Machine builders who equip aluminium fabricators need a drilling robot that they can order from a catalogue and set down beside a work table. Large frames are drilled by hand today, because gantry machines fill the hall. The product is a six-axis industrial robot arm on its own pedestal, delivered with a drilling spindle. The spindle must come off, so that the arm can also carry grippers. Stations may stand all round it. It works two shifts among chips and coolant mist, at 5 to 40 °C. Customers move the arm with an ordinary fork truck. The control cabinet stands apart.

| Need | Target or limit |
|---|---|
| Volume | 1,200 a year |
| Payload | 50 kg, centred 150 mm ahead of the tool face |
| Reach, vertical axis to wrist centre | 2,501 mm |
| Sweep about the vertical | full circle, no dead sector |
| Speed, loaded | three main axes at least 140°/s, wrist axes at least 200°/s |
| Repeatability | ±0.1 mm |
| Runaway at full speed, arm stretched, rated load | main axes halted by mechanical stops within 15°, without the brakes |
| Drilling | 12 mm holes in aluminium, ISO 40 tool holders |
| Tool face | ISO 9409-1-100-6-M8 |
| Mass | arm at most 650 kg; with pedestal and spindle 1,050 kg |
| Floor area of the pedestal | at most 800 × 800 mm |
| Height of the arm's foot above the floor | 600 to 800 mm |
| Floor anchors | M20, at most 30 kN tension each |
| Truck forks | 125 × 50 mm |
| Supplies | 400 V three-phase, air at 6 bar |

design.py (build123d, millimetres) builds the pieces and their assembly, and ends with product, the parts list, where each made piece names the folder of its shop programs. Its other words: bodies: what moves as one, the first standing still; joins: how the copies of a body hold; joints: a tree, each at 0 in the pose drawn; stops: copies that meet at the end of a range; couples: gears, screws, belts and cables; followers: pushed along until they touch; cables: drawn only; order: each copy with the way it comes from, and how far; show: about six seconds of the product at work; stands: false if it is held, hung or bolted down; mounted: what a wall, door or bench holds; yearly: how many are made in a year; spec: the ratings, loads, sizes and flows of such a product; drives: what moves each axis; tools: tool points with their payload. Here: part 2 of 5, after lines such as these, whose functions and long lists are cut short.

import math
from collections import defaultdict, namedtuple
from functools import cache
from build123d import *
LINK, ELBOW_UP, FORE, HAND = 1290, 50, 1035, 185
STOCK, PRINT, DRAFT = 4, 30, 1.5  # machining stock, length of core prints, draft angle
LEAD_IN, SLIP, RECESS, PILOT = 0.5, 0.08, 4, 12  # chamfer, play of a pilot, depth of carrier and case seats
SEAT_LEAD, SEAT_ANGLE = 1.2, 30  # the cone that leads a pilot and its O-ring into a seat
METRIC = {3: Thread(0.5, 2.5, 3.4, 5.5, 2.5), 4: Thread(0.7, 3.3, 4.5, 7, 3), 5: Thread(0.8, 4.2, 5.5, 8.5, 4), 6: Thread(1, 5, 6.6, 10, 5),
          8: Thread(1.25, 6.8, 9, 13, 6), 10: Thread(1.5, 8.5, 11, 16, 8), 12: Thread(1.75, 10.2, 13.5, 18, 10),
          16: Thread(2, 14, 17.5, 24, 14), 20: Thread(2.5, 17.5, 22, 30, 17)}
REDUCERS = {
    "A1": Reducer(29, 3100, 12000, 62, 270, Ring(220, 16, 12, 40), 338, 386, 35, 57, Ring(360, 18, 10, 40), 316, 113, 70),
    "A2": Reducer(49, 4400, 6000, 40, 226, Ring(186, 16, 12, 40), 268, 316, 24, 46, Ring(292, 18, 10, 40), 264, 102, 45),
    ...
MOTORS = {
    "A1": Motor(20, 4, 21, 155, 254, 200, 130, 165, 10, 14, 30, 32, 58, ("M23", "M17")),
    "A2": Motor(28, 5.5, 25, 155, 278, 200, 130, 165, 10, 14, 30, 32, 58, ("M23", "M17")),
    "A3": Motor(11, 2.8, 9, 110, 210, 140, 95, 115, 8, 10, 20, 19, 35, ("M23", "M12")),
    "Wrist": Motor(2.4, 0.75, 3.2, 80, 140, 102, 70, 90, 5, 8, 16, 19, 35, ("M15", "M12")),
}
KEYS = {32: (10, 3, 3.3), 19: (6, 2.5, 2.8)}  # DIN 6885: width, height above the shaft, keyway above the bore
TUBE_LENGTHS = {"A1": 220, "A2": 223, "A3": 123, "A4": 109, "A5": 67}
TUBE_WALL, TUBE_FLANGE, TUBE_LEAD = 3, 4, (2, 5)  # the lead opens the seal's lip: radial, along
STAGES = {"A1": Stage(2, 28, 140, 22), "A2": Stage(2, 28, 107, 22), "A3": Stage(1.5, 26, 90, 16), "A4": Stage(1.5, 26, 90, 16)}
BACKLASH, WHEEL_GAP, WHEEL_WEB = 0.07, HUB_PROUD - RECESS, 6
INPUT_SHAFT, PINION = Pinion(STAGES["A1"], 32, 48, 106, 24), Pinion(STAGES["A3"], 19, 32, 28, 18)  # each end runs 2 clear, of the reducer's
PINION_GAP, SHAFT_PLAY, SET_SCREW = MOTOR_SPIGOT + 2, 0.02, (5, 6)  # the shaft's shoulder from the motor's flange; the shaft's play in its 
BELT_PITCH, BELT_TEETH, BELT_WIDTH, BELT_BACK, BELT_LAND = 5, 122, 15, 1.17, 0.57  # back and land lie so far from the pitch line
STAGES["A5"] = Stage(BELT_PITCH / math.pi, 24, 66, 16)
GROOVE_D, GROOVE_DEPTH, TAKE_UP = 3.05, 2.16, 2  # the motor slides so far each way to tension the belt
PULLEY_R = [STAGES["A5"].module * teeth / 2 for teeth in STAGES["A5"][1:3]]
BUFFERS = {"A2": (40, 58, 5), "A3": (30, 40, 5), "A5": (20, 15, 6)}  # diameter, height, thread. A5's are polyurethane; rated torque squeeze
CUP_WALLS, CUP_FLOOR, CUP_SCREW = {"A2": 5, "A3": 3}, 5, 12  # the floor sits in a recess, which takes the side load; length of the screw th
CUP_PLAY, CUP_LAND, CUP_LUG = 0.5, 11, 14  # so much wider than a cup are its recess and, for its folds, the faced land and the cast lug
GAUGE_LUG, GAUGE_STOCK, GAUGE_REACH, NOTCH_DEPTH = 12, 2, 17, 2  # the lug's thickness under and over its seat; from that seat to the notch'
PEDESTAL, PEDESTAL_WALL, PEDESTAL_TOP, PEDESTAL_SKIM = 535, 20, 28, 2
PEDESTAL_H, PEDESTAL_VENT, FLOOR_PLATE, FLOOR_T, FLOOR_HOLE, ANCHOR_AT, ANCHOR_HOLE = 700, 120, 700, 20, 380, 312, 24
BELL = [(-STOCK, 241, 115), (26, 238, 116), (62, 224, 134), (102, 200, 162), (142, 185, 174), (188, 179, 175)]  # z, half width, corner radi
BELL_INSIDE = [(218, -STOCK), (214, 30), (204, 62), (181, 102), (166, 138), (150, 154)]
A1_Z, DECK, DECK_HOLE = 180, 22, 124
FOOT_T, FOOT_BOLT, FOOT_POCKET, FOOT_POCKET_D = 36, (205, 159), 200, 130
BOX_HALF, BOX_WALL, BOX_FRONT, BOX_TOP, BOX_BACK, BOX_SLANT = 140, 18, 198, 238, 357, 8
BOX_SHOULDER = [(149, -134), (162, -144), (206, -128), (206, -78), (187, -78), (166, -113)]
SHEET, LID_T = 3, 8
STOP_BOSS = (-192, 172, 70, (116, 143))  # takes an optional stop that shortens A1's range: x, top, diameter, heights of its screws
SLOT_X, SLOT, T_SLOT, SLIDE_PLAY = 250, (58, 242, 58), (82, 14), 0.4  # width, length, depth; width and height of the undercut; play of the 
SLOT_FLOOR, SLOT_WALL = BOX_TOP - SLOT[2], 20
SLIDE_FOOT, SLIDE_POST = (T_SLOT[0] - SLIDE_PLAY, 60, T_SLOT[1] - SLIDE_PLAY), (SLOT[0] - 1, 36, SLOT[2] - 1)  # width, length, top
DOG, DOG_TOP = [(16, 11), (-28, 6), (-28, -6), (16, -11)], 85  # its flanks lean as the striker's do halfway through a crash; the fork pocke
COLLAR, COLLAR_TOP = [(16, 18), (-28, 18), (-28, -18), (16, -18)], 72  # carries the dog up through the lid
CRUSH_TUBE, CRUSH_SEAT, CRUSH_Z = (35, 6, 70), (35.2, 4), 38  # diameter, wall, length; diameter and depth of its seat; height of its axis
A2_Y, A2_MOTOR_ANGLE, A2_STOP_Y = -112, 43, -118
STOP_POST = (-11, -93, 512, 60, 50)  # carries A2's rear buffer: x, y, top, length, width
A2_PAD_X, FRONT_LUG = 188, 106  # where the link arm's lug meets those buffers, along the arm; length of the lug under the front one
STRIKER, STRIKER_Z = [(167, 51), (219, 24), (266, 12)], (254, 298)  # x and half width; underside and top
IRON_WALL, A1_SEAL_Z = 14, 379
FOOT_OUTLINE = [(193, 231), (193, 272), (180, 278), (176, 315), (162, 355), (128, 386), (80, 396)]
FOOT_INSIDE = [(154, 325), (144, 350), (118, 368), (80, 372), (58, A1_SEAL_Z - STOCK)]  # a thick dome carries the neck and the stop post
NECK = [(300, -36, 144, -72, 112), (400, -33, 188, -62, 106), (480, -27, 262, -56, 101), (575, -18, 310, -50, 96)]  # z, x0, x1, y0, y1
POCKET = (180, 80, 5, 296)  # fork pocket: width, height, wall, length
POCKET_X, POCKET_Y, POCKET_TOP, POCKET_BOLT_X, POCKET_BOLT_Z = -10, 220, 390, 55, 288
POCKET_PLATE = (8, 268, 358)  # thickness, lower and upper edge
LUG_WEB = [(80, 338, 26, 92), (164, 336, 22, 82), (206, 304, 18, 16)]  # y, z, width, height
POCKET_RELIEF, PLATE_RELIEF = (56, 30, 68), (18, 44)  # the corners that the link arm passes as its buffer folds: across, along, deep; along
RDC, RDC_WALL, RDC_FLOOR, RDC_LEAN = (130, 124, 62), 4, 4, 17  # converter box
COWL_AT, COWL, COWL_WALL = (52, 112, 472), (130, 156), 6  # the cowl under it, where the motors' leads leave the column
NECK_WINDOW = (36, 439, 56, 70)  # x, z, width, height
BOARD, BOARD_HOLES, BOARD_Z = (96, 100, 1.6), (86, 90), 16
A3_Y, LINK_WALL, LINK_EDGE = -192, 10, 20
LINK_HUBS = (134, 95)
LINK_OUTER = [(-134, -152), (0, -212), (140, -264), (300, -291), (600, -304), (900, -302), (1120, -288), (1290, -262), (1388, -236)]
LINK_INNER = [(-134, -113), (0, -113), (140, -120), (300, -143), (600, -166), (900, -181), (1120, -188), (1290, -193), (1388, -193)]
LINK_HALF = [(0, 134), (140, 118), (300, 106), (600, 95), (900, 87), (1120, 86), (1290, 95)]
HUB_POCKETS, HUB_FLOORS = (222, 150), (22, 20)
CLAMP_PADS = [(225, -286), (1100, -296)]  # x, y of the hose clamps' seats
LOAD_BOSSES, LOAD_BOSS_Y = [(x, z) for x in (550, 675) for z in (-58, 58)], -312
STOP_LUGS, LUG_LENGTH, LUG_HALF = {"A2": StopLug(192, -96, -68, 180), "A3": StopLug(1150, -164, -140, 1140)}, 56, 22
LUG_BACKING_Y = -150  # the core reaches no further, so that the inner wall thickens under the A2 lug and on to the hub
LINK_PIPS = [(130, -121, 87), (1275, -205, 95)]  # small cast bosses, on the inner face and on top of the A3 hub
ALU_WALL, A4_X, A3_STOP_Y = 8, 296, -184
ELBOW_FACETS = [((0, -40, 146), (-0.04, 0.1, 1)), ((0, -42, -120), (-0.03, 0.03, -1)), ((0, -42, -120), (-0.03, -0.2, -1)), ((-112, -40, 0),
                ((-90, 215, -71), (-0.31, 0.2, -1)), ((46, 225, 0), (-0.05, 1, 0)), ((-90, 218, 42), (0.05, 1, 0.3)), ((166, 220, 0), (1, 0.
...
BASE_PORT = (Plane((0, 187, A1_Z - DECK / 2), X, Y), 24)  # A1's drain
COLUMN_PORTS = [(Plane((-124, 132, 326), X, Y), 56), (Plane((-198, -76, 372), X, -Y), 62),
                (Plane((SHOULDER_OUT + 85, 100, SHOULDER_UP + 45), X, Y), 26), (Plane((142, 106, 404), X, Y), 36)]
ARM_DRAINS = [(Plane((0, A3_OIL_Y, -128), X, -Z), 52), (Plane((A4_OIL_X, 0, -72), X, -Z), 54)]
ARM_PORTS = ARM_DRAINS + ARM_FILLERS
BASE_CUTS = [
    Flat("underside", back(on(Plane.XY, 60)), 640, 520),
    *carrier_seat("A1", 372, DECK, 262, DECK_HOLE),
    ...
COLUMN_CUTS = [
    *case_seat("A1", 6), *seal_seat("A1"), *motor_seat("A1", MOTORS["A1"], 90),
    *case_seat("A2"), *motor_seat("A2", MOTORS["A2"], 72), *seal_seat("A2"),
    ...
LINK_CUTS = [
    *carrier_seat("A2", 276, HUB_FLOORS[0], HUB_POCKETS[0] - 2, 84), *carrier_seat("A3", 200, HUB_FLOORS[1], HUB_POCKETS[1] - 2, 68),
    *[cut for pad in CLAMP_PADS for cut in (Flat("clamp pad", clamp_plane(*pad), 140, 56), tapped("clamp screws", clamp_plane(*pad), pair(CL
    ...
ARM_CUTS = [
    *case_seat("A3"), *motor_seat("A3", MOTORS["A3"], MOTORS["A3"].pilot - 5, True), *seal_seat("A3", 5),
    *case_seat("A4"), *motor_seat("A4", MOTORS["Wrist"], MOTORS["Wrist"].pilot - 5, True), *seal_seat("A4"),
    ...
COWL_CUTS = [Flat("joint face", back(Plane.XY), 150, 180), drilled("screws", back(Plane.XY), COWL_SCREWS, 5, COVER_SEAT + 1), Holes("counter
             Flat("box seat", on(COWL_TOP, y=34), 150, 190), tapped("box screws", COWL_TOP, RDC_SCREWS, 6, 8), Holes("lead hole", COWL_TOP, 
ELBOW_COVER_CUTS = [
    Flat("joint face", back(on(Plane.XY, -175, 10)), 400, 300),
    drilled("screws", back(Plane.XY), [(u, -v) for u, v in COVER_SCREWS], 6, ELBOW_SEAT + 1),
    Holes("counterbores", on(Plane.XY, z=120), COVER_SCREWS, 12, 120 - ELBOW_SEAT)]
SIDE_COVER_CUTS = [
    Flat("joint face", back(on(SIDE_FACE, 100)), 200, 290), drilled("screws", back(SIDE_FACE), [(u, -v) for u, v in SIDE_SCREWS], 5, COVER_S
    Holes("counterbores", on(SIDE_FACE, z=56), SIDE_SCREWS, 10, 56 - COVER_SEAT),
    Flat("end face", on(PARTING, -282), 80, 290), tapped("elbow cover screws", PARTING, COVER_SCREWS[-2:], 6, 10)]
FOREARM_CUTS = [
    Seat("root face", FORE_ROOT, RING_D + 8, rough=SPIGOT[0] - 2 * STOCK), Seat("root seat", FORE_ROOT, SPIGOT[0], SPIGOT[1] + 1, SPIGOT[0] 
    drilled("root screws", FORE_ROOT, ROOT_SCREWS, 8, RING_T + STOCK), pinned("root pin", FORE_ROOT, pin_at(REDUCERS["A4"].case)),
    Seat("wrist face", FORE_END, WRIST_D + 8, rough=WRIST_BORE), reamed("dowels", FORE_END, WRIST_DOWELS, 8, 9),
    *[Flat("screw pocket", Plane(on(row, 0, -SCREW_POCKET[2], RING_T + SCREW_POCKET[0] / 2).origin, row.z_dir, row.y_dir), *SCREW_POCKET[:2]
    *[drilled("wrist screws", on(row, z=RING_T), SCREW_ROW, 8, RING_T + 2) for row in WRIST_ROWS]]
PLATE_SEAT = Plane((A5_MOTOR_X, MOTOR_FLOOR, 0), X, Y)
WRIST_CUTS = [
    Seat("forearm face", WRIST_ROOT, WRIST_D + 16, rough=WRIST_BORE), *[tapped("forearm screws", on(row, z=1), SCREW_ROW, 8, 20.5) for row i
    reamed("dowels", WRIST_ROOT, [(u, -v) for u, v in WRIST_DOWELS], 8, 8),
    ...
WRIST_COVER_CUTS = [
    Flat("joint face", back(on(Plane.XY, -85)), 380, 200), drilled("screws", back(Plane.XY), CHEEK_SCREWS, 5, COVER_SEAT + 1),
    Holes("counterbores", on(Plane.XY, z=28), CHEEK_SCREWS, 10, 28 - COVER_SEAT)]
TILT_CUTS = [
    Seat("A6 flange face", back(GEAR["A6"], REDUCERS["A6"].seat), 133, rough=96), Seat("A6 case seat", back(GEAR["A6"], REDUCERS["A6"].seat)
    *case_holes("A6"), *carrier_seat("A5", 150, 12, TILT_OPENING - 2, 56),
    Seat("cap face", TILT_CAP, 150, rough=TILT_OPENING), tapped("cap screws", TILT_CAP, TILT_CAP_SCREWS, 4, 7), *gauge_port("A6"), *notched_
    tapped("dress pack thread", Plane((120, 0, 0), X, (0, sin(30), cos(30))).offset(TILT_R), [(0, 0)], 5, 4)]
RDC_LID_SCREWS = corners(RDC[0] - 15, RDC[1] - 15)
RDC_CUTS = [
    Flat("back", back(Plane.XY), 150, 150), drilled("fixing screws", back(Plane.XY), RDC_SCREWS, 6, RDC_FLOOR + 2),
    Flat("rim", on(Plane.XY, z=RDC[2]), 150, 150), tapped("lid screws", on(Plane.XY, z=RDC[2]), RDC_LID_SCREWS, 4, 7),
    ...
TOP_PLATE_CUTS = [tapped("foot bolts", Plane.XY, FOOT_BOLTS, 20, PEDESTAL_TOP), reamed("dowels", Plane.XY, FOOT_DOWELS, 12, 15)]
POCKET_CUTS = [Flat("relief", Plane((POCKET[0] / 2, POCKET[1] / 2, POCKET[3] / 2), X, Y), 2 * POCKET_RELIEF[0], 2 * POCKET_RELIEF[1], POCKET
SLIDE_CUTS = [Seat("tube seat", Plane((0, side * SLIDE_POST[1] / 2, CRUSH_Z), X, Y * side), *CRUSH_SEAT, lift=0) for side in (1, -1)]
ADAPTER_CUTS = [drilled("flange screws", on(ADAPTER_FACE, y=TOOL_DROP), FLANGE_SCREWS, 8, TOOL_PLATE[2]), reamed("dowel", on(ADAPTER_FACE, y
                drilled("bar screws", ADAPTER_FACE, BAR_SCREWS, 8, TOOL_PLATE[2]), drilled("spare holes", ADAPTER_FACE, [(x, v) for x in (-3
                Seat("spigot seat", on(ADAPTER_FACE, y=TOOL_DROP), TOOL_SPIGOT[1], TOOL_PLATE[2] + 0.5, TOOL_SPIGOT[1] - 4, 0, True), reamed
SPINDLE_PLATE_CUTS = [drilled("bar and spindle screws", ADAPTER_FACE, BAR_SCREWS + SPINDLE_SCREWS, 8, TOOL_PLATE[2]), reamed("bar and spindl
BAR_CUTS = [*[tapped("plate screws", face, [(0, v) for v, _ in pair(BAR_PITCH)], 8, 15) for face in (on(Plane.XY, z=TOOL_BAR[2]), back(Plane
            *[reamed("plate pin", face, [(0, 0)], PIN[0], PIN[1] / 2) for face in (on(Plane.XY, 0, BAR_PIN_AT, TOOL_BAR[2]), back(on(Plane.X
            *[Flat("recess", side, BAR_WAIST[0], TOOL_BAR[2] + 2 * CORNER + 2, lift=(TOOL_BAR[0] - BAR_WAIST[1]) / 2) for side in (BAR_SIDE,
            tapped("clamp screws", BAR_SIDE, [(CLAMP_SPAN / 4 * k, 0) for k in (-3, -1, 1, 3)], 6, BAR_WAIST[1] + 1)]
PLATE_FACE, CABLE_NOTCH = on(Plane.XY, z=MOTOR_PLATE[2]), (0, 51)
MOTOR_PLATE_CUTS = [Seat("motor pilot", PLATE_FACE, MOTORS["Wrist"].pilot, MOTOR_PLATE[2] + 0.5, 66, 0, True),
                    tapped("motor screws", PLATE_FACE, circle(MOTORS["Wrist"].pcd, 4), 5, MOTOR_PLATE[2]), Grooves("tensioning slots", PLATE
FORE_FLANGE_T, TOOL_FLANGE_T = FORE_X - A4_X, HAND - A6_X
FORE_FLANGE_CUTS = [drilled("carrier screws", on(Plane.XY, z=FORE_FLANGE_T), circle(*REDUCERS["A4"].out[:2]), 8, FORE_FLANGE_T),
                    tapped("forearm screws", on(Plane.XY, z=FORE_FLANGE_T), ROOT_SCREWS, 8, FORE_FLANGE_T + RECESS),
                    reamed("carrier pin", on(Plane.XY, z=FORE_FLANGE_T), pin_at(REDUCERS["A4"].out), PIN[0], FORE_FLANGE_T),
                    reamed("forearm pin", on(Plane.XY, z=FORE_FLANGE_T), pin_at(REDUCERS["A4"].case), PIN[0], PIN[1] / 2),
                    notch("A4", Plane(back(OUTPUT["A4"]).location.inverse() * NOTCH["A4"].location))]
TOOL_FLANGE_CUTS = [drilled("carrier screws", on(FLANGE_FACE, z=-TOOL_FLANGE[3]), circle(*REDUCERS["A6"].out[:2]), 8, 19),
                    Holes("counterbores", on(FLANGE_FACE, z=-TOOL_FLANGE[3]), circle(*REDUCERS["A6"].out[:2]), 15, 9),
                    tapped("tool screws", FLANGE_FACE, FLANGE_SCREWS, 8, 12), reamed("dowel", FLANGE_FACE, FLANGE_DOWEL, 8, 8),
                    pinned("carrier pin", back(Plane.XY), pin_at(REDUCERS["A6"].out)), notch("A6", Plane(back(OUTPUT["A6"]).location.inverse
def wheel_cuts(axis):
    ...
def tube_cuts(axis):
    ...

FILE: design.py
# ---------------------------------------------------------------- features, used inside BuildPart
def peg(d, z0, z1, plane=Plane.XY, at=((0, 0),), mode=Mode.ADD, top=None):
    """Cylinders, or cones that end in the diameter top, standing on the plane."""
    with Locations(*[on(plane, x, y, z0) for x, y in at]):
        if top:
            Cone(d / 2, top / 2, z1 - z0, align=LOW, mode=mode)
        else:
            Cylinder(d / 2, z1 - z0, align=LOW, mode=mode)


def bore(d, z0, z1, plane=Plane.XY, at=((0, 0),), top=None):
    peg(d, z0, z1, plane, at, Mode.SUBTRACT, top)


def rounded(plane, w, h, r):
    with BuildSketch(plane) as outline:
        RectangleRounded(w, h, r) if r else Rectangle(w, h)
    return outline.sketch


def slab(w, h, r, z0, z1, plane=Plane.XY, mode=Mode.ADD):
    extrude(rounded(on(plane, z=z0), w, h, r), z1 - z0, dir=plane.z_dir, mode=mode)


def pad(w, h, r, depth, plane, flare=4, proud=STOCK, mode=Mode.ADD):
    """A cast boss, w x h at its top, that widens by the angle flare down into the wall."""
    grow = (depth + proud) * tan(flare)
    loft([rounded(on(plane, z=-depth), w + 2 * grow, h + 2 * grow, r + grow), rounded(on(plane, z=proud), w, h, r)], mode=mode)


def boss(d, depth, plane, flare=4):
    peg(d + 2 * (depth + STOCK) * tan(flare), -depth, STOCK, plane, top=d)


def fin(outline, plane, length, both=True, taper=2, mode=Mode.ADD, r=0):
    """A cast lug or rib with that outline, drafted away from the plane."""
    with BuildSketch(plane) as profile:
        Polygon(*outline, align=None)
        if r:
            fillet(profile.vertices(), r)
    half = extrude(profile.sketch, length, dir=plane.z_dir, taper=taper, mode=Mode.PRIVATE)
    add([half, half.mirror(plane)] if both else half, mode=mode)


def edge_on(face, *points):
    """Points (x, z) of a plane that stands along y, as seen along y."""
    return [(p.X, p.Z) for p in (face.from_local_coords((x, 0, z)) for x, z in points)]


def gauge_lug(axis, reach, root=0):
    """The arm that holds a cartridge, reach long toward -x of its seat; where it bridges a reducer's flange, it steps down to the housing by root."""
    seat, low, top = GAUGE[axis], -GAUGE_LUG, GAUGE_STOCK
    foot = [(-reach, low), (-reach, low - root), (-reach - 36, low - root), (-reach - 8, top)] if root else [(-reach, low), (-reach, top)]
    fin([(12, top), (12, low), *foot], Plane(seat.origin, seat.x_dir, -seat.y_dir), 13, r=2)


def turned(outline, plane=Plane.XY, mode=Mode.ADD, blends=()):
    """Revolves the outline (radius, z) about the plane's z; blends are (corner, fillet radius)."""
    with BuildSketch(Plane(plane.origin, plane.x_dir, -plane.y_dir)) as profile:
        Polygon(*outline, align=None)
        for corner, radius in blends:
            fillet(profile.vertices().sort_by_distance((*corner, 0))[0], radius)
    revolve(profile.sketch, Axis(plane.origin, plane.z_dir), mode=mode)


def hexagon(flats, z0, z1, mode=Mode.ADD):
    with BuildSketch(Plane.XY.offset(z0)) as outline:
        RegularPolygon(flats / 2, 6, major_radius=False)
    extrude(outline.sketch, z1 - z0, mode=mode)


def removed(cut):
    """The solids that a machined feature takes away."""
    def rods(d, z0, z1, at=((0, 0),)):
        return [Solid.make_cylinder(d / 2, z1 - z0, on(cut.plane, x, y, z0)) for x, y in at]

    if isinstance(cut, Flat):
        return [Solid.extrude(rounded(on(cut.plane, z=-cut.depth), cut.w, cut.h, cut.corner).face(), cut.plane.z_dir * (cut.depth + cut.lift + 1))]
    if isinstance(cut, Undercut):
        return [Solid.extrude(rounded(cut.plane, cut.w, cut.h, cut.corner).face(), cut.plane.z_dir * cut.height)]
    if isinstance(cut, Grooves):
        r, h = cut.d / 2 or cut.depth + 0.1, cut.depth + 0.1
        starts, ends = [[on(cut.plane, x + u, y, -cut.depth) for x, y in cut.at] for u, _ in pair(cut.length)]
        across = [(0, r, h), (0, -r, h), *([(0, -r, 0), (0, r, 0)] if cut.d else [(0, 0, 0)])]
        runs = [Solid.extrude(Face(Wire.make_polygon([start.from_local_coords(p) for p in across])), start.x_dir * cut.length) for start in starts]
        return runs + [Solid.make_cylinder(r, h, end) for end in starts + ends if cut.d]
    if isinstance(cut, Seat) and cut.fit:
        return [*rods(cut.d, -cut.depth, -SEAT_LEAD), Solid.make_cone(cut.d / 2, cut.d / 2 + 2 * SEAT_LEAD * tan(SEAT_ANGLE), 2 * SEAT_LEAD, on(cut.plane, z=-SEAT_LEAD))]
    if isinstance(cut, Seat):
        return rods(cut.d, -cut.depth, cut.lift + 1)
    wide, deep = (cut.tap.d, cut.tap.depth) if cut.tap else (cut.ream, cut.depth - 2) if cut.ream else (cut.d, cut.depth)
    return rods(wide, -deep, 0.1, cut.at) + (rods(cut.d, -cut.depth, -deep, cut.at) if deep < cut.depth else [])


def machined(cuts):
    add([solid for cut in cuts for solid in removed(cut)], mode=Mode.SUBTRACT)


def smooth(table, x):
    """The value at x on a curve through the table's rows that never overshoots them."""
    rates = [(b[1] - a[1]) / (b[0] - a[0]) for a, b in zip(table, table[1:])]
    slopes = [rates[0], *(2 * p * q / (p + q) if p * q > 0 else 0 for p, q in zip(rates, rates[1:])), rates[-1]]
    k = max(i for i in range(len(rates)) if i == 0 or table[i][0] <= x)
    (x0, a), (x1, b) = table[k], table[k + 1]
    t, h = (x - x0) / (x1 - x0), x1 - x0
    return (1 + 2 * t) * (1 - t) ** 2 * a + t * (1 - t) ** 2 * h * slopes[k] + t * t * (3 - 2 * t) * b + t * t * (t - 1) * h * slopes[k + 1]


def section(x, y0, y1, half, r0, r1):
    """A limb's outline across x: y0 to y1 at the parting, half to each side of it, drafted, with corner radii r0 and r1."""
    lean = half * tan(DRAFT)
    with BuildSketch(Plane.YZ.offset(x)) as outline:
        Polygon((y1, 0), (y1 - lean, half), (y0 + lean, half), (y0, 0), (y0 + lean, -half), (y1 - lean, -half), align=None)
        for y, radius in ((y0 + lean, r0), (y1 - lean, r1)):
            fillet([outline.vertices().sort_by_distance((y, z, 0))[0] for z in (half, -half)], radius)
    return outline.sketch


def gear_outline(module, teeth, z):
    """Involute teeth, 20 degrees, the first centred on x."""
    pitch = module * teeth / 2
    base, root, tip = pitch * cos(20), pitch - 1.25 * module, pitch + module

    def flank(radius, tooth, side):
        roll = math.acos(min(base / radius, 1))
        half = (math.pi * module / 2 - BACKLASH) / (2 * pitch) + tan(20) - math.radians(20) - math.tan(roll) + roll
        angle = 2 * math.pi * tooth / teeth + side * half
        return radius * math.cos(angle), radius * math.sin(angle), z

    start, edges = max(base, root), []
    for k in range(teeth):
        for side in (-1, 1):
            edges.append(Edge.make_three_point_arc(*[flank(r, k, side) for r in (start, pitch, tip)]))
            if start > root:
                edges.append(Edge.make_line(flank(root, k, side), flank(start, k, side)))
        edges += [Edge.make_line(flank(tip, k, -1), flank(tip, k, 1)), Edge.make_line(flank(root, k, 1), flank(root, k + 1, -1))]
    return Face(Wire(edges))


# ---------------------------------------------------------------- castings
# Each has a skin (as cast, with its stock) and a room (its cores, with their prints).
@cache
def base_skin():
    with BuildPart() as base:
        loft([rounded(Plane.XY.offset(z), 2 * half, 2 * half, r) for z, half, r in BELL])
        with BuildPart():  # the connection box, cast on
            pad(200, 2 * BOX_HALF - 4, 6, BOX_TOP + STOCK, Plane((BOX_FRONT + 100, 0, BOX_TOP), X, Z), 1.1)
            split(bisect_by=on(BOX_FACE, z=STOCK), keep=Keep.BOTTOM)
        pad(130, 2 * BOX_HALF - 8, 24, 172 + STOCK, Plane((155, 0, 172), X, Z), 2, 0)
        x, top, d, _ = STOP_BOSS
        peg(d + 14, -STOCK, top, at=[(x, 0)], top=d)
        pad(40, 30, 6, 80, on(Plane.XY, 0, BASE_PORT[0].origin.Y - 12, A1_Z + 3), 2, 0)  # the drain's boss
        fin(BOX_SHOULDER, Plane.XY.offset(BOX_TOP - 16), -200, False, -1.2, r=3)
        pad(GAUGE_LUG + 2, 24, 4, 32, Plane(on(GAUGE["A1"], A1_GAUGE_TOP - A1_GAUGE_Z, 0, 1 - GAUGE_LUG / 2).origin, GAUGE["A1"].z_dir, Z), 1.2, 0)  # holds the A1 cartridge
        bore(FOOT_POCKET_D + 1, FOOT_T + 2, 250, at=corners(2 * FOOT_POCKET, 2 * FOOT_POCKET), top=FOOT_POCKET_D + 9)
    return base.part


@cache
def base_room():
    with BuildPart() as room:
        deck = BELL_INSIDE[-1][1]
        turned([(0, -PRINT), (BELL_INSIDE[0][0] - 3, -PRINT), *BELL_INSIDE, (DECK_HOLE / 2 + 1, deck), (DECK_HOLE / 2 - 1, A1_Z + PRINT + 10), (0, A1_Z + PRINT + 10)],
               blends=[(p, 20) for p in BELL_INSIDE[1:]])
        inside = 2 * (BOX_HALF - BOX_WALL - 3)
        pad(190, inside - 10, 8, BOX_TOP - BOX_WALL, Plane((BOX_FRONT + 108, 0, BOX_TOP), X, Z), 1.1, PRINT)
        slab(196, 128, 14, 120, 230, Plane((0, 0, 78), Y, X))  # the harness's way into the box
        for x, y in BASE_BOSSES:  # the lead clamp's bosses
            slab(36, 20, 9, -22, -1, on(BASE_CLAMP, x + math.copysign(8, x), y), Mode.SUBTRACT)
        bore(18, -2, STOCK, BASE_CLAMP, BASE_BOSSES)
        trough = on(Plane.XY, SLOT_X)  # for the trailing stop; its bevel lets the data lead pass
        half, low, top, bevel = T_SLOT[0] / 2 + SLOT_WALL, SLOT_FLOOR - SLOT_WALL, BOX_TOP + STOCK, 12
        fin([(-half, top), (-half, low), (half - bevel, low), (half, low + bevel), (half, top)], Plane(trough.origin, X, -Y), BOX_HALF, taper=0, mode=Mode.SUBTRACT)
        slab(SLOT[0] - 2 * STOCK, SLOT[1] - 2 * STOCK, 8, SLOT_FLOOR + STOCK, BOX_TOP + 2 * STOCK, trough)
    return room.part


def neck_section(z, x0, x1, y0, y1):
    lean = tan(3)
    with BuildSketch(Plane.XY.offset(z)) as outline:
        Polygon((x1, 0), (x1 - y1 * lean, y1), (x0 + y1 * lean, y1), (x0, 0), (x0 - y0 * lean, y0), (x1 + y0 * lean, y0), align=None)
        fillet(outline.vertices().filter_by(lambda corner: abs(corner.Y) > 1), 22)
    return outline.sketch

@cache
def column_skin():
    a1, a2 = MOTOR["A1"], MOTOR["A2"]
    drum, seat, cheek = REDUCERS["A2"].flange_d / 2, REDUCERS["A2"].seat - STOCK, 100 - A2_Y
    with BuildPart() as column:
        turned([(0, FOOT_OUTLINE[0][1]), *FOOT_OUTLINE, (0, FOOT_OUTLINE[-1][1])], blends=[(p, 4) for p in FOOT_OUTLINE[1:3]] + [(p, 50) for p in FOOT_OUTLINE[3:]])
        loft([neck_section(*row) for row in NECK])
        turned([(0, seat), (drum, seat), (drum + 1.5, seat + 70), (drum - 8, cheek), (0, cheek)], GEAR["A2"], blends=[((drum - 8, cheek), 34)])
        side = MOTORS["A1"].side + 7
        loft([rounded(on(a2, z=z), w, w, r) for z, w, r in ((-142, 60, 28), (-122, 104, 48), (-60, 132, 48), (-16, side, 22), (STOCK, side, 22))], ruled=True)
        with BuildPart() as tower:  # under the A1 motor
            loft([rounded(on(a1, z=-128), 132, 128, 50), rounded(on(a1, z=-10), 150, 146, 40)])
            fillet(tower.edges().group_by(Axis.Z)[0], 14)
        slab(side, side, 20, -14, STOCK, a1)
        peg(22, -36, -12, a1, circle(MOTORS["A1"].pcd, 4), top=30)
        boss(78, 12, SEAL["A2"])
        for hand in (1, -1):
            for x, _ in pair(2 * POCKET_BOLT_X):
                pad(40, 40, 8, 66, on(pocket_plane(hand), x))
        for port, _ in COLUMN_PORTS:
            boss(30, 40 if port.origin.X < 0 else 10, port)
        gauge_lug("A2", 28)
        pad(COWL[0], COWL[1] - 2, 12, 30, COWL_SEAT)
        for v in (-44, 44):  # ribs from the A2 motor's flange back over its gear case
            loft([rounded(on(a2, x, v, z), 40, w, 5) for x, z, w in ((26, -104, 12), (58, -18, 16))])
        face, half = on(BUFFER_SEATS["A2"][1], z=CUP_FLOOR), (BUFFERS["A2"][0] + CUP_LUG) / 2  # the lug and the post that carry the A2 buffers
        fin(edge_on(face, (-half, 0), (half, 0), (half, -FRONT_LUG), (-half, -FRONT_LUG)), Plane.XZ.offset(-A2_STOP_Y), A2_STOP_Y, False, -1.1, r=3)
        x, y, top, length, width = STOP_POST
        slab(length, width, 6, FOOT_INSIDE[-1][1] - 3, top, on(Plane.XY, x, y))
        bore(2 * drum + 10, -20, seat, GEAR["A2"])
        for hand in (1, -1):  # ledges on the foot, and webs from its dome down to the rear fork lugs
            pad(70, 12, 4, 30, Plane((-175, hand * 110, 266), (110, hand * 175, 0), (-175, hand * 110, 0)), 10, 0)
            loft([rounded(Plane((POCKET_X - POCKET_BOLT_X, hand * y, z), X, Y), w, h, 5) for y, z, w, h in LUG_WEB], ruled=True)
        peg(32, 0, 62, Plane((-228, 0, 370), X, -Y), top=28)  # a boss across the back of the A1 motor's tower
        pad(26, 20, 4, 30, Plane((-104, 88, 392), X, Z), 4, 0)  # a pad beside that motor
        peg(13, -4, 2, NOTCH["A1"], top=9)
        (root, half), _, (tip, _) = STRIKER
        with BuildPart():  # the striker
            fin([(root - 4, STRIKER_Z[0]), (tip, STRIKER_Z[0]), (tip, STRIKER_Z[1]), (root - 4, STRIKER_Z[1])], Plane.XZ, half + 1, taper=1.2)
            fin([(x, -y) for x, y in STRIKER] + STRIKER[::-1], Plane.XY.offset(STRIKER_Z[0] - 1), STRIKER_Z[1] - STRIKER_Z[0] + 2, False, 0, Mode.INTERSECT)
    return column.part


@cache
def column_room():
    a1, a2 = REDUCERS["A1"], REDUCERS["A2"]
    with BuildPart() as room:
        wide, mouth, hole = a1.pilot_d / 2 - STOCK, A1_Z + a1.seat - PRINT, a1.tube / 2 + 4
        turned([(0, mouth), (wide, mouth), *FOOT_INSIDE, (hole, A1_SEAL_Z - STOCK), (hole, 397), (0, 397)], blends=[(p, 8) for p in FOOT_INSIDE])
        with BuildPart():  # the scoop where the harness leaves A1, and its window to the cowl
            turned([(0, 394), (70, 394), (70, 540), (24, 600), (0, 600)], blends=[((70, 394), 10), ((70, 540), 80)])
            x, z, w, h = NECK_WINDOW
            slab(w, h, 14, 10, COWL_AT[1] + PRINT, Plane((x, 0, z), X, Y))
            bore(a2.flange_d - 6, 0, 210, GEAR["A2"])
        peg(76, -118, PRINT, MOTOR["A1"], top=94)
        wide, cheek = a2.pilot_d / 2 - STOCK, 100 - A2_Y - IRON_WALL
        turned([(0, a2.seat - PRINT), (wide, a2.seat - PRINT), (wide, 80), (wide + 14, 94), (wide + 8, cheek), (a2.tube / 2 + 4, cheek), (a2.tube / 2 + 4, cheek + 50), (0, cheek + 50)],
               GEAR["A2"], blends=[((wide + 8, cheek), 22)])
        bore(27, -36, 0, MOTOR["A2"], circle(MOTORS["A2"].pcd, 4))  # metal round the motor's screws
        peg(72, -121, PRINT, MOTOR["A2"])
        loft([rounded(Plane((x, 20, z), X, Z), w, 116, 12) for x, z, w in ((126, 396, 70), (166, 494, 150))])  # the hollow neck
    return room.part


def link_rows(inset, first, last, count):
    for k in range(count + 1):
        x = first + (last - first) * k / count
        yield x, smooth(LINK_HALF, x) - inset


def link_loft(rows, inset=0, limit=0):
    sections = []
    for x, half in rows:
        y0, y1 = smooth(LINK_OUTER, x) + inset, min(smooth(LINK_INNER, x) - inset, limit)
        radius = min(LINK_EDGE - inset, 0.16 * (y1 - y0), 0.5 * half)
        sections.append(section(x, y0, y1, half, radius, radius))
    loft(sections)


@cache
def link_skin():
    big, small = LINK_HUBS
    ends = (8, 20, 33, 47, 61, 75)
    with BuildPart() as link:
        link_loft([*[(-big * cos(a), big * sin(a)) for a in ends], *link_rows(0, 0, LINK, 26), *[(LINK + small * cos(a), small * sin(a)) for a in ends[::-1]]])
        for axis, radius in zip(("A2", "A3"), LINK_HUBS):
            peg(2 * radius - 12, -12, RECESS + STOCK, OUTPUT[axis])
        for axis, lug in STOP_LUGS.items():
            slab(LUG_LENGTH, 2 * (LUG_HALF + STOCK), 8, smooth(LINK_INNER, lug.x + LUG_LENGTH / 2) - lug.top - 8, STOCK, LUG_TOPS[axis])
        for pip, out in zip(LINK_PIPS, (Y, Z)):
            peg(20, -6, 2, Plane(pip, X, out), top=12)
        for seat in CLAMP_PADS:
            pad(120, 36, 12, 17, clamp_plane(*seat))
        for x, z in LOAD_BOSSES:
            boss(28, 16, Plane((x, LOAD_BOSS_Y, z), X, -Y), 10)
    return link.part


@cache
def link_room():
    with BuildPart() as room:
        link_loft(link_rows(LINK_WALL, 128, LINK - 92, 14), LINK_WALL, LUG_BACKING_Y)
        for axis, d, floor, hole, depth in zip(("A2", "A3"), HUB_POCKETS, HUB_FLOORS, (84, 68), (185, 120)):
            low, corner = -floor - STOCK, 1.5  # the screw face runs out in a cast bevel, and leaves no square ledge
            turned([(0, -depth), (d / 2 + 5, -depth), (d / 2, low - corner), (d / 2 - corner, low), (hole / 2, low), (hole / 2, PRINT), (0, PRINT)], OUTPUT[axis])
        slab(76, 130, 24, 60, 140, Plane((0, -190, 0), Y, X))  # the harness's ways from the hubs into the arm
        slab(48, 96, 18, LINK - 105, LINK - 40, Plane((0, -242, 0), Y, X))
    return room.part


@cache
def elbow(inset=0):
    """The faceted lump from which the arm housing and its two covers are all cut."""
    with BuildPart() as lump:
        Box(900, 900, 900)
        for point, normal in ELBOW_FACETS:
            split(bisect_by=Plane(point, z_dir=normal).offset(-ELBOW_EDGE), keep=Keep.BOTTOM)
        offset(amount=ELBOW_EDGE - inset, kind=Kind.ARC)
    return lump.part


@cache
def arm_skin():
    a3, a4 = REDUCERS["A3"], REDUCERS["A4"]
    with BuildPart() as arm:
        add(elbow())
        turned([(0, a3.seat - STOCK), (a3.flange_d / 2, a3.seat - STOCK), (a3.flange_d / 2 + 1, 62), (a3.flange_d / 2 + 8, 150), (0, 150)], GEAR["A3"])
        turned([(0, a4.seat - STOCK), (a4.flange_d / 2, a4.seat - STOCK), (a4.flange_d / 2, 60), (a4.flange_d / 2 - 6, 130), (0, 130)], GEAR["A4"])
        for axis in ("A3", "A4"):  # round the pinions
            turned([(0, -48), (34, -48), (36, 0), (0, 0)], MOTOR[axis], blends=[((34, -48), 8)])
        pad(96, 46, 8, 10, VALVE_SEAT)
        pad(118, 32, 12, 14, ARM_CLAMP)
        for port, _ in ARM_DRAINS:
            boss(30, 30, port)
        gauge_lug("A3", 46)
        gauge_lug("A4", 35, 12)
        half = (BUFFERS["A3"][0] + CUP_LUG) / 2  # the lug that the A3 buffers meet squarely
        fin(edge_on(A3_STOP_FACES[0], (-half, 0), (half, 0)) + edge_on(A3_STOP_FACES[1], (half, 0), (-half, 0)), Plane.XZ.offset(-A3_STOP_Y), -106, False, -1.1, r=2)
        pad(36, 50, 6, 66, Plane((112 * cos(24), -152, 112 * sin(24)), (cos(24), 0, sin(24)), -Y), 2, 0)
        for face in (PARTING, SIDE_FACE):
            split(bisect_by=on(face, z=STOCK), keep=Keep.BOTTOM)
    return arm.part


@cache
def arm_room():
    motors = {"A3": MOTORS["A3"], "A4": MOTORS["Wrist"]}
    with BuildPart() as room:
        add(elbow(ALU_WALL))
        split(bisect_by=on(PARTING, z=PRINT), keep=Keep.BOTTOM)
        bore(26, -22, STOCK + 2, PARTING, COVER_SCREWS[:-2])
        peg(20, -SIDE_EAR, STOCK + 2, SIDE_FACE, SIDE_SCREWS, Mode.SUBTRACT)  # ears about as thick as the wall, tapped through
        (u, v), (first, top) = SIDE_SCREWS[-2:]  # a web ties the corner's ear to both walls
        fin([(first, top), (first, top - 30), (u + 40, top - 30), (u + 40, v), (u, v)], on(SIDE_FACE, z=-SIDE_EAR), SIDE_EAR + STOCK + 2, False, 0, Mode.SUBTRACT)
        for axis, motor in motors.items():  # the two gear cases
            r, top = REDUCERS[axis], CASE_DEPTH[axis]
            bore(r.pilot_d + 10, r.seat, top - 1, GEAR[axis])
            bore(70, top - 2, top + 3, GEAR[axis])
            slab(motor.side + 6, motor.side + 6, 24, -50, STOCK, MOTOR[axis], Mode.SUBTRACT)
        for seat, places in ARM_BOSSES:
            bore(18, -12, STOCK, seat, places)
        for oil_way, depth in ARM_PORTS:
            bore(30, -depth, 0, oil_way)
        for axis, motor in motors.items():
            r, top = REDUCERS[axis], CASE_DEPTH[axis]
            peg(r.pilot_d - 2 * STOCK, r.seat - PRINT, top - 14, GEAR[axis])
            peg(r.tube + 8, top - 16, top + 8, GEAR[axis])
            turned([(0, -39), (25, -39), (25, -20), (motor.pilot / 2 - 2.5, -7), (motor.pilot / 2 - 2.5, 8), (0, 8)], MOTOR[axis])
        bore(17, -21, -13, MOTOR["A3"], circle(MOTORS["A3"].pcd, 4), 19)  # bosses keep the motor's screws out of the oil
    return room.part


@cache
def elbow_cover_skin():
    with BuildPart() as cover:
        add(PARTING.to_local_coords(elbow()))
        split(bisect_by=Plane.XY.offset(-STOCK), keep=Keep.TOP)
        split(bisect_by=COVER_END, keep=Keep.BOTTOM)
    return cover.part


@cache
def elbow_cover_room():
    with BuildPart() as room:
        add(PARTING.to_local_coords(elbow(6)))
        split(bisect_by=COVER_END.offset(-6), keep=Keep.BOTTOM)
        bore(28, -10, 125, at=COVER_SCREWS, top=20)
        split(bisect_by=Plane.XY.offset(-STOCK - 2), keep=Keep.TOP)
    return room.part


@cache
def side_cover_skin():
    with BuildPart() as cover:
        add(elbow())
        split(bisect_by=on(SIDE_FACE, z=-STOCK), keep=Keep.TOP)
        split(bisect_by=on(PARTING, z=1.5), keep=Keep.BOTTOM)
    return cover.part


@cache
def side_cover_room():
    with BuildPart() as room:
        add(elbow(6))
        split(bisect_by=on(PARTING, z=12), keep=Keep.BOTTOM)
        bore(20, -22, 3, PARTING, COVER_SCREWS[-2:])
        bore(20, -10, 58, SIDE_FACE, SIDE_SCREWS, 24)
        split(bisect_by=on(SIDE_FACE, z=-STOCK - 2), keep=Keep.TOP)
    return room.part


ALONG = Plane((0, 0, 0), Y, X)


@cache
def forearm_skin():
    root, end, collar = FORE_X - STOCK, WRIST_X + STOCK, FORE_X + RING_T + STOCK
    with BuildPart() as forearm:
        turned([(0, root), (RING_D / 2, root), (RING_D / 2, collar), (FOREARM[0][0] + 1, collar + 1), (FOREARM[0][0], collar + 2), *FOREARM[1:], (WRIST_D / 2, end), (0, end)], ALONG, blends=[(p, 300) for p in FOREARM[1:]])
    return forearm.part


@cache
def forearm_room():
    mouth, root, end = SPIGOT[0] / 2 - STOCK, FORE_X - 2 * PRINT, WRIST_X + 2 * PRINT
    with BuildPart() as room:
        turned([(0, root), (mouth, root), (mouth, 330), (FOREARM[0][0] - ALU_WALL, 350), *[(r - ALU_WALL, x) for r, x in FOREARM[1:3]], (68, 595), (WRIST_BORE / 2, 695), (WRIST_BORE / 2, end), (0, end)], ALONG)
    return room.part


def cheek_outline(plane, side=0, rear=0):
    """The cheek seen along A5: round at the axis, square at the back; side and rear are insets."""
    radius, length = CHEEK_R - side, FORE - CHEEK_BACK - rear
    with BuildSketch(plane) as outline:
        with BuildLine():
            Polyline((0, radius), (-length, radius), (-length, -radius), (0, -radius))
            ThreePointArc((0, -radius), (radius, 0), (0, radius))
        make_face()
        fillet(outline.vertices().group_by(Axis.X)[0], max(26 - side, 9))
    return outline.sketch


@cache
def wrist_skin():
    r = WRIST_D / 2
    with BuildPart() as wrist:
        loft([section(*row) for row in ((WRIST_X - STOCK, -r, r, r, r - 3, r - 3), (760, -r - 1, r + 6, r + 0.4, r - 4, r - 6), (790, -r - 2, 110, r + 0.8, 72, 48),
                                        (820, -r - 3, 116, r + 1, 68, 26), *[(x, -r - 3, 116, r + 1, 64, 18) for x in range(850, 1001, 30)])])
        loft([cheek_outline(on(CHEEK, z=CHEEK_IN - CHEEK_OUT), 4, 22), cheek_outline(on(CHEEK, z=CHEEK_IN - CHEEK_OUT + 6), 0, 18), cheek_outline(on(CHEEK, z=-12)), cheek_outline(on(CHEEK, z=STOCK))], ruled=True)
        with BuildSketch(mode=Mode.PRIVATE) as scoop:  # room for the tilt housing
            Polygon((SCOOP_X, CHEEK_IN + 0.3), (SCOOP_X, -56), (SCOOP_X - 44, -100), (1200, -100), (1200, CHEEK_IN + 0.3), align=None)
            fillet(scoop.vertices().sort_by_distance((SCOOP_X, CHEEK_IN, 0))[0], SCOOP_R)
            fillet(scoop.vertices().sort_by_distance((SCOOP_X, -56, 0))[0], 30)
        add([Solid.extrude(scoop.face(), (-2, 2, z)) for z in (-100, 100)], mode=Mode.SUBTRACT)
        for side in (1, -1):
            bore(2 * TILT_R + 3, 60, 200, in_housing("A5", side * SCOOP_SWING, ALONG))
        low, high = BUFFER_SEATS["A5"]
        half = BUFFERS["A5"][0] / 2 + 3  # the rib that carries the buffers
        flanks = edge_on(low, (half + 4, 0), (-half, 0)), edge_on(high, (-half, 0), (half + 4, 0))
        with BuildPart():
            fin([*flanks[0], (flanks[0][1][0] + 1, 0), *flanks[1]], Plane.XZ, 2 * half, taper=0)
            fin(corners(80, 2 * half + 3), on(Plane.XY, SCOOP_X), 60, mode=Mode.INTERSECT)
        gauge_lug("A5", 20)
    return wrist.part


@cache
def wrist_room():
    r = WRIST_BORE / 2
    with BuildPart() as room:
        peg(WRIST_BORE, WRIST_X - PRINT, 775, ALONG)
        loft([section(*row) for row in ((764, -r - 3, r + 3, r + 3, r - 2, r - 2), (795, -73, 82, 72, 62, 44), (866, -74, 82, 72, 56, 14), (SCOOP_X - ALU_WALL - 1, -50, 82, 54, 36, 14))], ruled=True)
        for x, _ in pair(WRIST_BORE - 8):  # the lead clamp's bosses
            slab(32, 15, 7, -16, 3, on(WRIST_SEAT, x), Mode.SUBTRACT)
        extrude(cheek_outline(on(CHEEK, z=GEAR_FLOOR + 2 - CHEEK_OUT), CHEEK_RIM, 13), 14 + PRINT, dir=Y)  # the belt pocket
        slab(86, 86, 8, -20, 20, PLATE_SEAT)
        slab(26, 124, 10, -20, 20, PLATE_SEAT)
        peg(REDUCERS["A5"].pilot_d - 2 * STOCK, -PRINT, 60, GEAR["A5"])
    return room.part


@cache
def tilt_skin():
    nose, near, far = A6_X - REDUCERS["A6"].seat + STOCK, RECESS + STOCK, TILT_SIDE - A5_Y - STOCK
    with BuildPart() as tilt:
        turned([(0, TILT_BACK), (TILT_R - 1, TILT_BACK + 2), (TILT_R, nose), (0, nose)], ALONG, blends=[((TILT_R - 1, TILT_BACK + 2), 24)])
        turned([(0, far), (TILT_BARREL - 9, far), (TILT_BARREL, far + 24), (TILT_BARREL, -14), (TILT_BARREL - 12, near), (0, near)], OUTPUT["A5"],
               blends=[((TILT_BARREL, far + 24), 30), ((TILT_BARREL, -14), 20)])
        gauge_lug("A6", 36, 8)
        peg(16, -4, 2, NOTCH["A5"], top=12)
        for face in A5_PADS:
            pad(24, 24, 5, 6, face, 8, 0)
    return tilt.part


@cache
def tilt_room():
    nose, inside, far = A6_X - REDUCERS["A6"].seat, TILT_R - ALU_WALL, TILT_SIDE - A5_Y
    with BuildPart() as room:
        turned([(0, TILT_BACK + ALU_WALL), (inside, TILT_BACK + ALU_WALL), (inside, nose - 34), (48, nose - 22), (48, nose + 2 * PRINT), (0, nose + 2 * PRINT)], ALONG, blends=[((inside, TILT_BACK + ALU_WALL), 18)])
        bore(110, -12 - STOCK, 0, OUTPUT["A5"], top=124)  # the floor under the A5 screws
        turned([(0, far - PRINT), (TILT_OPENING / 2, far - PRINT), (TILT_OPENING / 2, far + 14), (TILT_BARREL - ALU_WALL, far + 30), (TILT_BARREL - ALU_WALL, -26), (54, -12 - STOCK),
                (28, -12 - STOCK), (28, PRINT), (0, PRINT)], OUTPUT["A5"])
    return room.part


@cache
def converter_box_skin():
    with BuildPart() as box:
        pad(RDC[0] - 3, RDC[1] - 1, 8, RDC[2] + STOCK, back(Plane.XY), DRAFT)
    return box.part


@cache
def converter_box_room():
    w, h, depth = RDC
    with BuildPart() as room:
        pad(w - 4 - 2 * RDC_WALL, h - 6 - 2 * RDC_WALL, 5, depth + STOCK + 2, back(Plane.XY), DRAFT, -RDC_FLOOR - 1)
        fillet(room.edges().group_by(Axis.Z)[0], 3)
        bore(16, 0, depth + STOCK + 2, at=RDC_LID_SCREWS, top=12)
        bore(10, 0, BOARD_Z + 2, at=corners(*BOARD_HOLES), top=7)
    return room.part


@cache
def cowl_skin():
    with BuildPart() as cowl:
        pad(COWL[0] - 4, COWL[1] - 4, 12, 70 + STOCK, on(Plane.XY, z=70), DRAFT, 0)
        split(bisect_by=on(COWL_TOP, z=STOCK), keep=Keep.BOTTOM)
    return cowl.part


@cache
def cowl_room():
    w, h = COWL
    with BuildPart() as room:
        pad(w - 6 - 2 * COWL_WALL, h - 6 - 2 * COWL_WALL, 6, 72 + STOCK, on(Plane.XY, z=70), 2, 0)
        bore(18, -STOCK - 2, 70, at=COWL_SCREWS, top=24)
        pad(40, 64, 4, 42 + STOCK, on(Plane.XY, -w / 2, -22, 40), 2, 0)  # the leads' way out
        split(bisect_by=on(COWL_TOP, z=-COWL_WALL - 2), keep=Keep.BOTTOM)
    return room.part


def casting(skin, room, cuts):
    with BuildPart() as piece:
        add(skin)
        if room:
            add(room, mode=Mode.SUBTRACT)
        machined(cuts)
    return piece.part


@cache
def make_base():
    return casting(base_skin(), base_room(), BASE_CUTS)


@cache
def make_column():
    return casting(column_skin(), column_room(), COLUMN_CUTS)


@cache
def make_link_arm():
    return casting(link_skin(), link_room(), LINK_CUTS)


@cache
def make_arm_housing():
    return casting(arm_skin(), arm_room(), ARM_CUTS)


@cache
def make_elbow_cover():
    return casting(elbow_cover_skin(), elbow_cover_room(), ELBOW_COVER_CUTS)


@cache
def make_side_cover():
    return casting(side_cover_skin(), side_cover_room(), SIDE_COVER_CUTS)


@cache
def make_forearm():
    with BuildPart() as forearm:
        add(casting(forearm_skin(), forearm_room(), FOREARM_CUTS))
        collar, tube = FORE_X + RING_T, FOREARM[0][0] + 0.5
        turned([(tube, collar), (RING_D, collar), (RING_D, collar + 6), (tube, collar + 6)], ALONG, Mode.SUBTRACT)  # the face under the root screws
    return forearm.part


@cache
def make_wrist_body():
    return casting(wrist_skin(), wrist_room(), WRIST_CUTS)


@cache
def wrist_cover_skin():
    with BuildPart() as cover:
        loft([cheek_outline(Plane.XY.offset(z), side, rear) for z, side, rear in WRIST_COVER], ruled=True)
        fillet(cover.edges().group_by(Axis.Z)[-1], 10)
    return cover.part


@cache
def wrist_cover_room():
    with BuildPart() as room:
        loft([cheek_outline(Plane.XY.offset(z), side, rear) for z, side, rear in WRIST_COVER_INSIDE], ruled=True)
    return room.part


@cache
def make_wrist_cover():
    return casting(wrist_cover_skin(), wrist_cover_room(), WRIST_COVER_CUTS)


@cache
def make_tilt_housing():
    return casting(tilt_skin(), tilt_room(), TILT_CUTS)


@cache
def make_cable_cowl():
    return casting(cowl_skin(), cowl_room(), COWL_CUTS)


@cache
def make_converter_box():
    return casting(converter_box_skin(), converter_box_room(), RDC_CUTS)


# ---------------------------------------------------------------- pedestal
PEDESTAL_SIDE_H = PEDESTAL_H - PEDESTAL_TOP - FLOOR_T


def plate(w, h, t, r=0, holes=(), cuts=()):
    """A flat piece on z = 0; holes are (diameter, places)."""
    with BuildPart() as piece:
        slab(w, h, r, 0, t)
        for d, at in holes:
            bore(d, 0, t, at=at)
        if cuts:
            machined(cuts)
    return piece.part

@cache
def make_floor_plate():
    return plate(FLOOR_PLATE, FLOOR_PLATE, FLOOR_T, 20, [(ANCHOR_HOLE, corners(2 * ANCHOR_AT, 2 * ANCHOR_AT) + circle(2 * ANCHOR_AT, 4, 0)), (FLOOR_HOLE, [(0, 0)])])


@cache
def make_pedestal_wide_wall():
    return plate(PEDESTAL, PEDESTAL_SIDE_H, PEDESTAL_WALL)


@cache
def make_pedestal_narrow_wall():
    return plate(PEDESTAL - 2 * PEDESTAL_WALL, PEDESTAL_SIDE_H, PEDESTAL_WALL)


@cache
def make_pedestal_top():
    with BuildPart() as top:
        slab(PEDESTAL, PEDESTAL, 0, -PEDESTAL_TOP, 0)
        bore(PEDESTAL_VENT, -PEDESTAL_TOP, 0)
        machined(TOP_PLATE_CUTS)
    return top.part


# ---------------------------------------------------------------- sheet and plate
MOTOR_SOCKET, MOTOR_SOCKET_AT, MOTOR_SOCKET_SCREWS = (36, 112), (-25, 0), corners(32, 130)  # heavy-duty connector, size 24 B
Socket = namedtuple("Socket", "at m flats coupling duty nut")  # each has a coupling of its own size, so that no plug fits another's socket
SOCKETS = {"Round socket": Socket((55, 45), 25, 30, 23, "data, 17 poles, 60 V", "Socket nut"), "Tool socket": Socket((55, -45), 40, 46, 40, "power, 8 poles, 630 V 70 A", "Tool socket nut"),
           "Valve socket": Socket((55, 3), 16, 20, 12, "signal, 12 poles, 30 V", "Valve socket nut")}
EARTH_AT = (-88, -10)
AIR_AT, AIR_UNION_M = (88, 0), 20


@cache
def make_box_lid():
    with BuildPart() as lid:
        add(plate(BOX_LID_LENGTH - 2, 2 * BOX_HALF - 4, LID_T, 4, [(METRIC[6].clear, BOX_LID_SCREWS)]))
        (outer, _), (inner, _), *_ = COLLAR  # the dog's slot, long enough for a crushed tube and its folds
        slab(outer - inner + 4, SLOT[1] - 10, 4, 0, LID_T, on(Plane.XY, SLOT_X + (outer + inner) / 2 - BOX_LID.origin.X), Mode.SUBTRACT)
    return lid.part


SLIDE_STEPS = {"foot": (corners(*SLIDE_FOOT[:2]), CORNER, SLIDE_FOOT[2]), "post": (corners(*SLIDE_POST[:2]), 2, SLIDE_POST[2]),
               "collar": (COLLAR, 2, COLLAR_TOP), "dog": (DOG, 2, DOG_TOP)}  # outline, corner radius, top


@cache
def make_stop_slide():
    with BuildPart() as slide:
        for outline, r, top in SLIDE_STEPS.values():
            fin(outline, Plane.XY, top, False, 0, r=r)
        machined(SLIDE_CUTS)
    return slide.part


@cache
def make_crush_tube():
    d, wall, length = CRUSH_TUBE
    with BuildPart() as tube:
        peg(d, 0, length)
        bore(d - 2 * wall, 0, length)
    return tube.part


@cache
def make_connector_plate():
    with BuildPart() as panel:
        add(plate(2 * BOX_HALF - 2, 239, SHEET, 4, [(METRIC[6].clear, BOX_FACE_SCREWS), *[(s.m + 0.5, [s.at]) for s in SOCKETS.values()], (METRIC[8].clear, [EARTH_AT]),
                                                  (AIR_UNION_M + 0.5, [AIR_AT])]))
        socket = on(Plane.XY, *MOTOR_SOCKET_AT)
        slab(*MOTOR_SOCKET, 2, 0, SHEET, socket, Mode.SUBTRACT)
        bore(METRIC[4].clear, 0, SHEET, socket, MOTOR_SOCKET_SCREWS)
    return panel.part


@cache
def make_converter_lid():
    return plate(RDC[0], RDC[1] + 2, SHEET, 9, [(METRIC[4].clear, RDC_LID_SCREWS)])


@cache
def make_converter_board():
    return plate(*BOARD, 3, [(3.2, corners(*BOARD_HOLES))])


@cache
def make_fork_pocket():
    w, h, wall, length = POCKET
    with BuildPart() as tube:
        slab(w, h, 2 * wall, -length / 2, length / 2)
        slab(w - 2 * wall, h - 2 * wall, wall, -length / 2, length / 2, mode=Mode.SUBTRACT)
        machined(POCKET_CUTS)
    return tube.part


POCKET_PLATE_Z = (POCKET_PLATE[1] + POCKET_PLATE[2]) / 2


@cache
def make_fork_pocket_plate():
    t, low, high = POCKET_PLATE
    (front, top), *others = corners(POCKET[3], high - low)
    with BuildPart() as flange:
        fin([(front, top - PLATE_RELIEF[1]), (front - PLATE_RELIEF[0], top), *others], Plane.XY, t, False, 0, r=4)
        bore(METRIC[16].clear, 0, t, at=[(x, POCKET_BOLT_Z - POCKET_PLATE_Z) for x, _ in pair(2 * POCKET_BOLT_X)])
    return flange.part


@cache
def make_cable_guard():  # keeps the A6 leads off the belt
    rear, front = GUARD_SEAT.origin.X - A5_MOTOR_X + 26, GUARD_SEAT.origin.X - FORE + 26
    with BuildPart() as guard:
        with BuildSketch() as outline:
            Polygon((-50, front), (50, front), (22, rear), (-22, rear), align=None)
            fillet(outline.vertices(), 10)
        extrude(outline.sketch, GUARD_T)
        bore(METRIC[5].clear, 0, GUARD_T, at=GUARD_POSTS)
    return guard.part


@cache
def motor_plate_blank():
    with BuildPart() as blank:
        add(plate(*MOTOR_PLATE, CORNER, [(MOTOR_PLATE_CUTS[0].rough, [(0, 0)])]))
        slab(24, 38, 6, 0, MOTOR_PLATE[2], on(Plane.XY, CABLE_NOTCH[0], CABLE_NOTCH[1] + 10), Mode.SUBTRACT)
    return blank.part


@cache
def make_motor_plate():
    return casting(motor_plate_blank(), None, MOTOR_PLATE_CUTS)


@cache
def make_adapter_plate():
    return plate(*TOOL_PLATE, 4, cuts=ADAPTER_CUTS)


@cache
def make_spindle_plate():
    return plate(*TOOL_PLATE, 4, cuts=SPINDLE_PLATE_CUTS)


@cache
def make_spacer_bar():
    return plate(*TOOL_BAR, cuts=BAR_CUTS)


VALVE, VALVE_SCREWS, VALVE_Y = (64, 96, 72), pair(76), 92  # manifold: width, length, height; its place along the shelf
VALVE_IN, VALVE_OUT = [Plane((side * (VALVE[0] / 2 + 2), 0, 52), Y, X * side) for side in (-1, 1)]  # M12: the coils' lead comes in, and its cores for the spindle go on


@cache
def make_valve_bracket():
    """A Z of sheet: z hangs down from the arm housing, y runs back to front."""
    width, flange, drop, shelf, t = VALVE_BRACKET
    web = flange / 2 + 8
    with BuildPart() as bracket:
        with BuildSketch(Plane.YZ) as side:
            Polygon((-flange / 2, 0), (web + t, 0), (web + t, drop), (web + shelf, drop), (web + shelf, drop + t), (web, drop + t), (web, t), (-flange / 2, t), align=None)
            for corner, radius in (((web + t, 0), 2 * t), ((web, t), t), ((web + t, drop), t), ((web, drop + t), 2 * t)):
                fillet(side.vertices().sort_by_distance((*corner, 0))[0], radius)
        extrude(amount=width / 2, both=True)
        bore(METRIC[6].clear, 0, t, at=BRACKET_SCREWS)
        bore(METRIC[4].clear, drop, drop + t, on(Plane.XY, y=VALVE_Y), VALVE_SCREWS)
    return bracket.part


# ---------------------------------------------------------------- turned pieces
# An outline is (radius, z) up the outside, then down the inside.
def pinion_outline(p):
    tip, c, r = p.stage.module * (p.stage.pinion + 2) / 2, LEAD_IN, p.bore / 2
    return [(p.hub / 2 - c, 0), (p.hub / 2, c), (p.hub / 2, p.length - p.face), (tip, p.length - p.face), (tip, p.length)], [(r + c, p.length), (r, p.length - c), (r, c), (r + c, 0)]


def wheel_outline(axis):
    stage, reducer, c = STAGES[axis], REDUCERS[axis], LEAD_IN
    tip = PULLEY_R[1] - BELT_LAND if axis == "A5" else stage.module * (stage.wheel + 2) / 2
    hub, hole, web = hub_d(reducer) / 2, reducer.tube / 2 + 2, RECESS + WHEEL_WEB
    rim = tip - 6 * stage.module
    foot = [(tip + 2, -1), (tip + 2, 0), (tip, 0)] if axis == "A5" else [(tip, 0)]  # the pulley has a flange
    return [*foot, (tip, stage.width)], [(rim, stage.width), (rim - 3, web), (hole, web), (hole, RECESS), (hub, RECESS), (hub, foot[0][1] + c), (hub + c, foot[0][1])]


def tube_outline(axis):
    r, length, (taper, lead) = REDUCERS[axis].tube / 2, TUBE_LENGTHS[axis], TUBE_LEAD
    hole, flange = r - TUBE_WALL, r + 11.5
    return [(flange, -TUBE_FLANGE), (flange, 0), (r, 0), (r, length - lead), (r - taper, length)], [(hole, length), (hole, 1 - TUBE_FLANGE), (hole + 1, -TUBE_FLANGE)]


def spigot_outline():
    height, shank, length, tight, hole = TOOL_SPIGOT
    r, stem, c = (TOOL_FLANGE[2] - 0.03) / 2, (shank + tight) / 2, 1
    return [(r - c, -height), (r, c - height), (r, 0), (stem, 0), (stem, length - c), (stem - c, length)], [(hole / 2 + c, length), (hole / 2, length - c), (hole / 2, c - height), (hole / 2 + c, -height)]


def fore_flange_outline():
    seat, spigot, top, c = REDUCERS["A4"].out_d / 2, (SPIGOT[0] - SLIP) / 2, FORE_FLANGE_T + SPIGOT[1], LEAD_IN
    return ([(RING_D / 2 - 1, -RECESS), (RING_D / 2, 1 - RECESS), (RING_D / 2, FORE_FLANGE_T), (spigot, FORE_FLANGE_T), (spigot, top - c), (spigot - c, top)],
            [(spigot - 8, top), (spigot - 8, FORE_FLANGE_T), (33, FORE_FLANGE_T), (33, 0), (seat, 0), (seat, c - RECESS), (seat + c, -RECESS)])


def tool_flange_outline():
    r, seat, recess, top, c = TOOL_FLANGE[0] / 2, REDUCERS["A6"].out_d / 2, TOOL_FLANGE[2] / 2, TOOL_FLANGE_T, LEAD_IN
    return ([(r - 1, -RECESS), (r, 1 - RECESS), (r, top - 1), (r - 1, top)],
            [(recess + c, top), (recess, top - c), (recess, top - TOOL_FLANGE[3]), (11, top - TOOL_FLANGE[3]), (11, 0), (seat, 0), (seat, c - RECESS), (seat + c, -RECESS)])


CAP_T = 3
TILT_CAP_CUTS = [drilled("screws", on(Plane.XY, z=CAP_T), TILT_CAP_SCREWS, 4, CAP_T), tapped("lead clamp screws", CAP_CLAMP, clamp_screws("Hand lead clamp"), 5, 8)]


def tilt_cap_outline():
    r, spigot, hub, low = TILT_CAP_D / 2, TILT_OPENING / 2 - 2, CAP_BOSS[0] / 2, -CAP_BOSS[1]
    return ([(hub, low), (hub, -2), (spigot - LEAD_IN, -2), (spigot, LEAD_IN - 2), (spigot, 0), (r, 0), (r, CAP_T - 1), (r - 1, CAP_T), (spigot + 2, CAP_T), (spigot - 3, CAP_T + 3)],
            [(0, CAP_T + 3), (0, low)])


def cup_outline(axis):
    d, height, m = BUFFERS[axis]
    r, inside, hole = d / 2, d / 2 - CUP_WALLS[axis], METRIC[m].clear / 2
    return [(r - LEAD_IN, 0), (r, LEAD_IN), (r, height)], [(inside, height), (inside, CUP_FLOOR), (hole, CUP_FLOOR), (hole, 0)]


def lathed(outline, cuts=(), teeth=None):
    with BuildPart() as piece:
        turned(outline[0] + outline[1])
        if cuts:
            machined(cuts)
        if teeth:
            extrude(gear_outline(*teeth, -1), outline[0][-1][1] + 2, dir=Z, mode=Mode.INTERSECT)
    return piece.part


@cache
def make_crush_cup(axis):
    return lathed(cup_outline(axis))


def pinion_cuts(p):
    wall = (p.hub - p.bore) / 2
    return [tapped("set screw", Plane((0, p.hub / 2, min((p.length - p.face) / 2, 20)), X, Y), [(0, 0)], SET_SCREW[0], wall + 0.5)]


def pinion(p):
    width, _, depth = KEYS[p.bore]
    with BuildPart() as gear:
        add(lathed(pinion_outline(p), pinion_cuts(p), (p.stage.module, p.stage.pinion)))
        Box(p.bore / 2 + depth, width, p.length, align=(Align.MIN, Align.CENTER, Align.MIN), mode=Mode.SUBTRACT)  # DIN 6885 keyway
    return gear.part


@cache
def make_input_shaft():
    return pinion(INPUT_SHAFT)


@cache
def make_pinion():
    return pinion(PINION)


@cache
def make_wheel(axis):
    return lathed(wheel_outline(axis), wheel_cuts(axis), (STAGES[axis].module, STAGES[axis].wheel))


def belt_grooves(teeth, z0, z1):
    root = BELT_PITCH * teeth / (2 * math.pi) - BELT_LAND - GROOVE_DEPTH
    with BuildSketch(Plane.XY.offset(z0)) as grooves:
        with PolarLocations(root + GROOVE_D, teeth):
            SlotOverall(2 * GROOVE_D, GROOVE_D)
    extrude(grooves.sketch, z1 - z0, mode=Mode.SUBTRACT)


@cache
def make_a5_pulley():
    with BuildPart() as pulley:
        add(lathed(wheel_outline("A5"), wheel_cuts("A5")))
        belt_grooves(STAGES["A5"].wheel, 0, STAGES["A5"].width)
    return pulley.part


@cache
def make_tool_spigot():
    return lathed(spigot_outline())


@cache
def make_cable_tube(axis):
    return lathed(tube_outline(axis), tube_cuts(axis))


@cache
def make_forearm_flange():
    return lathed(fore_flange_outline(), FORE_FLANGE_CUTS)


@cache
def make_tool_flange():
    return lathed(tool_flange_outline(), TOOL_FLANGE_CUTS)


@cache
def make_tilt_cap():
    return lathed(tilt_cap_outline(), TILT_CAP_CUTS)
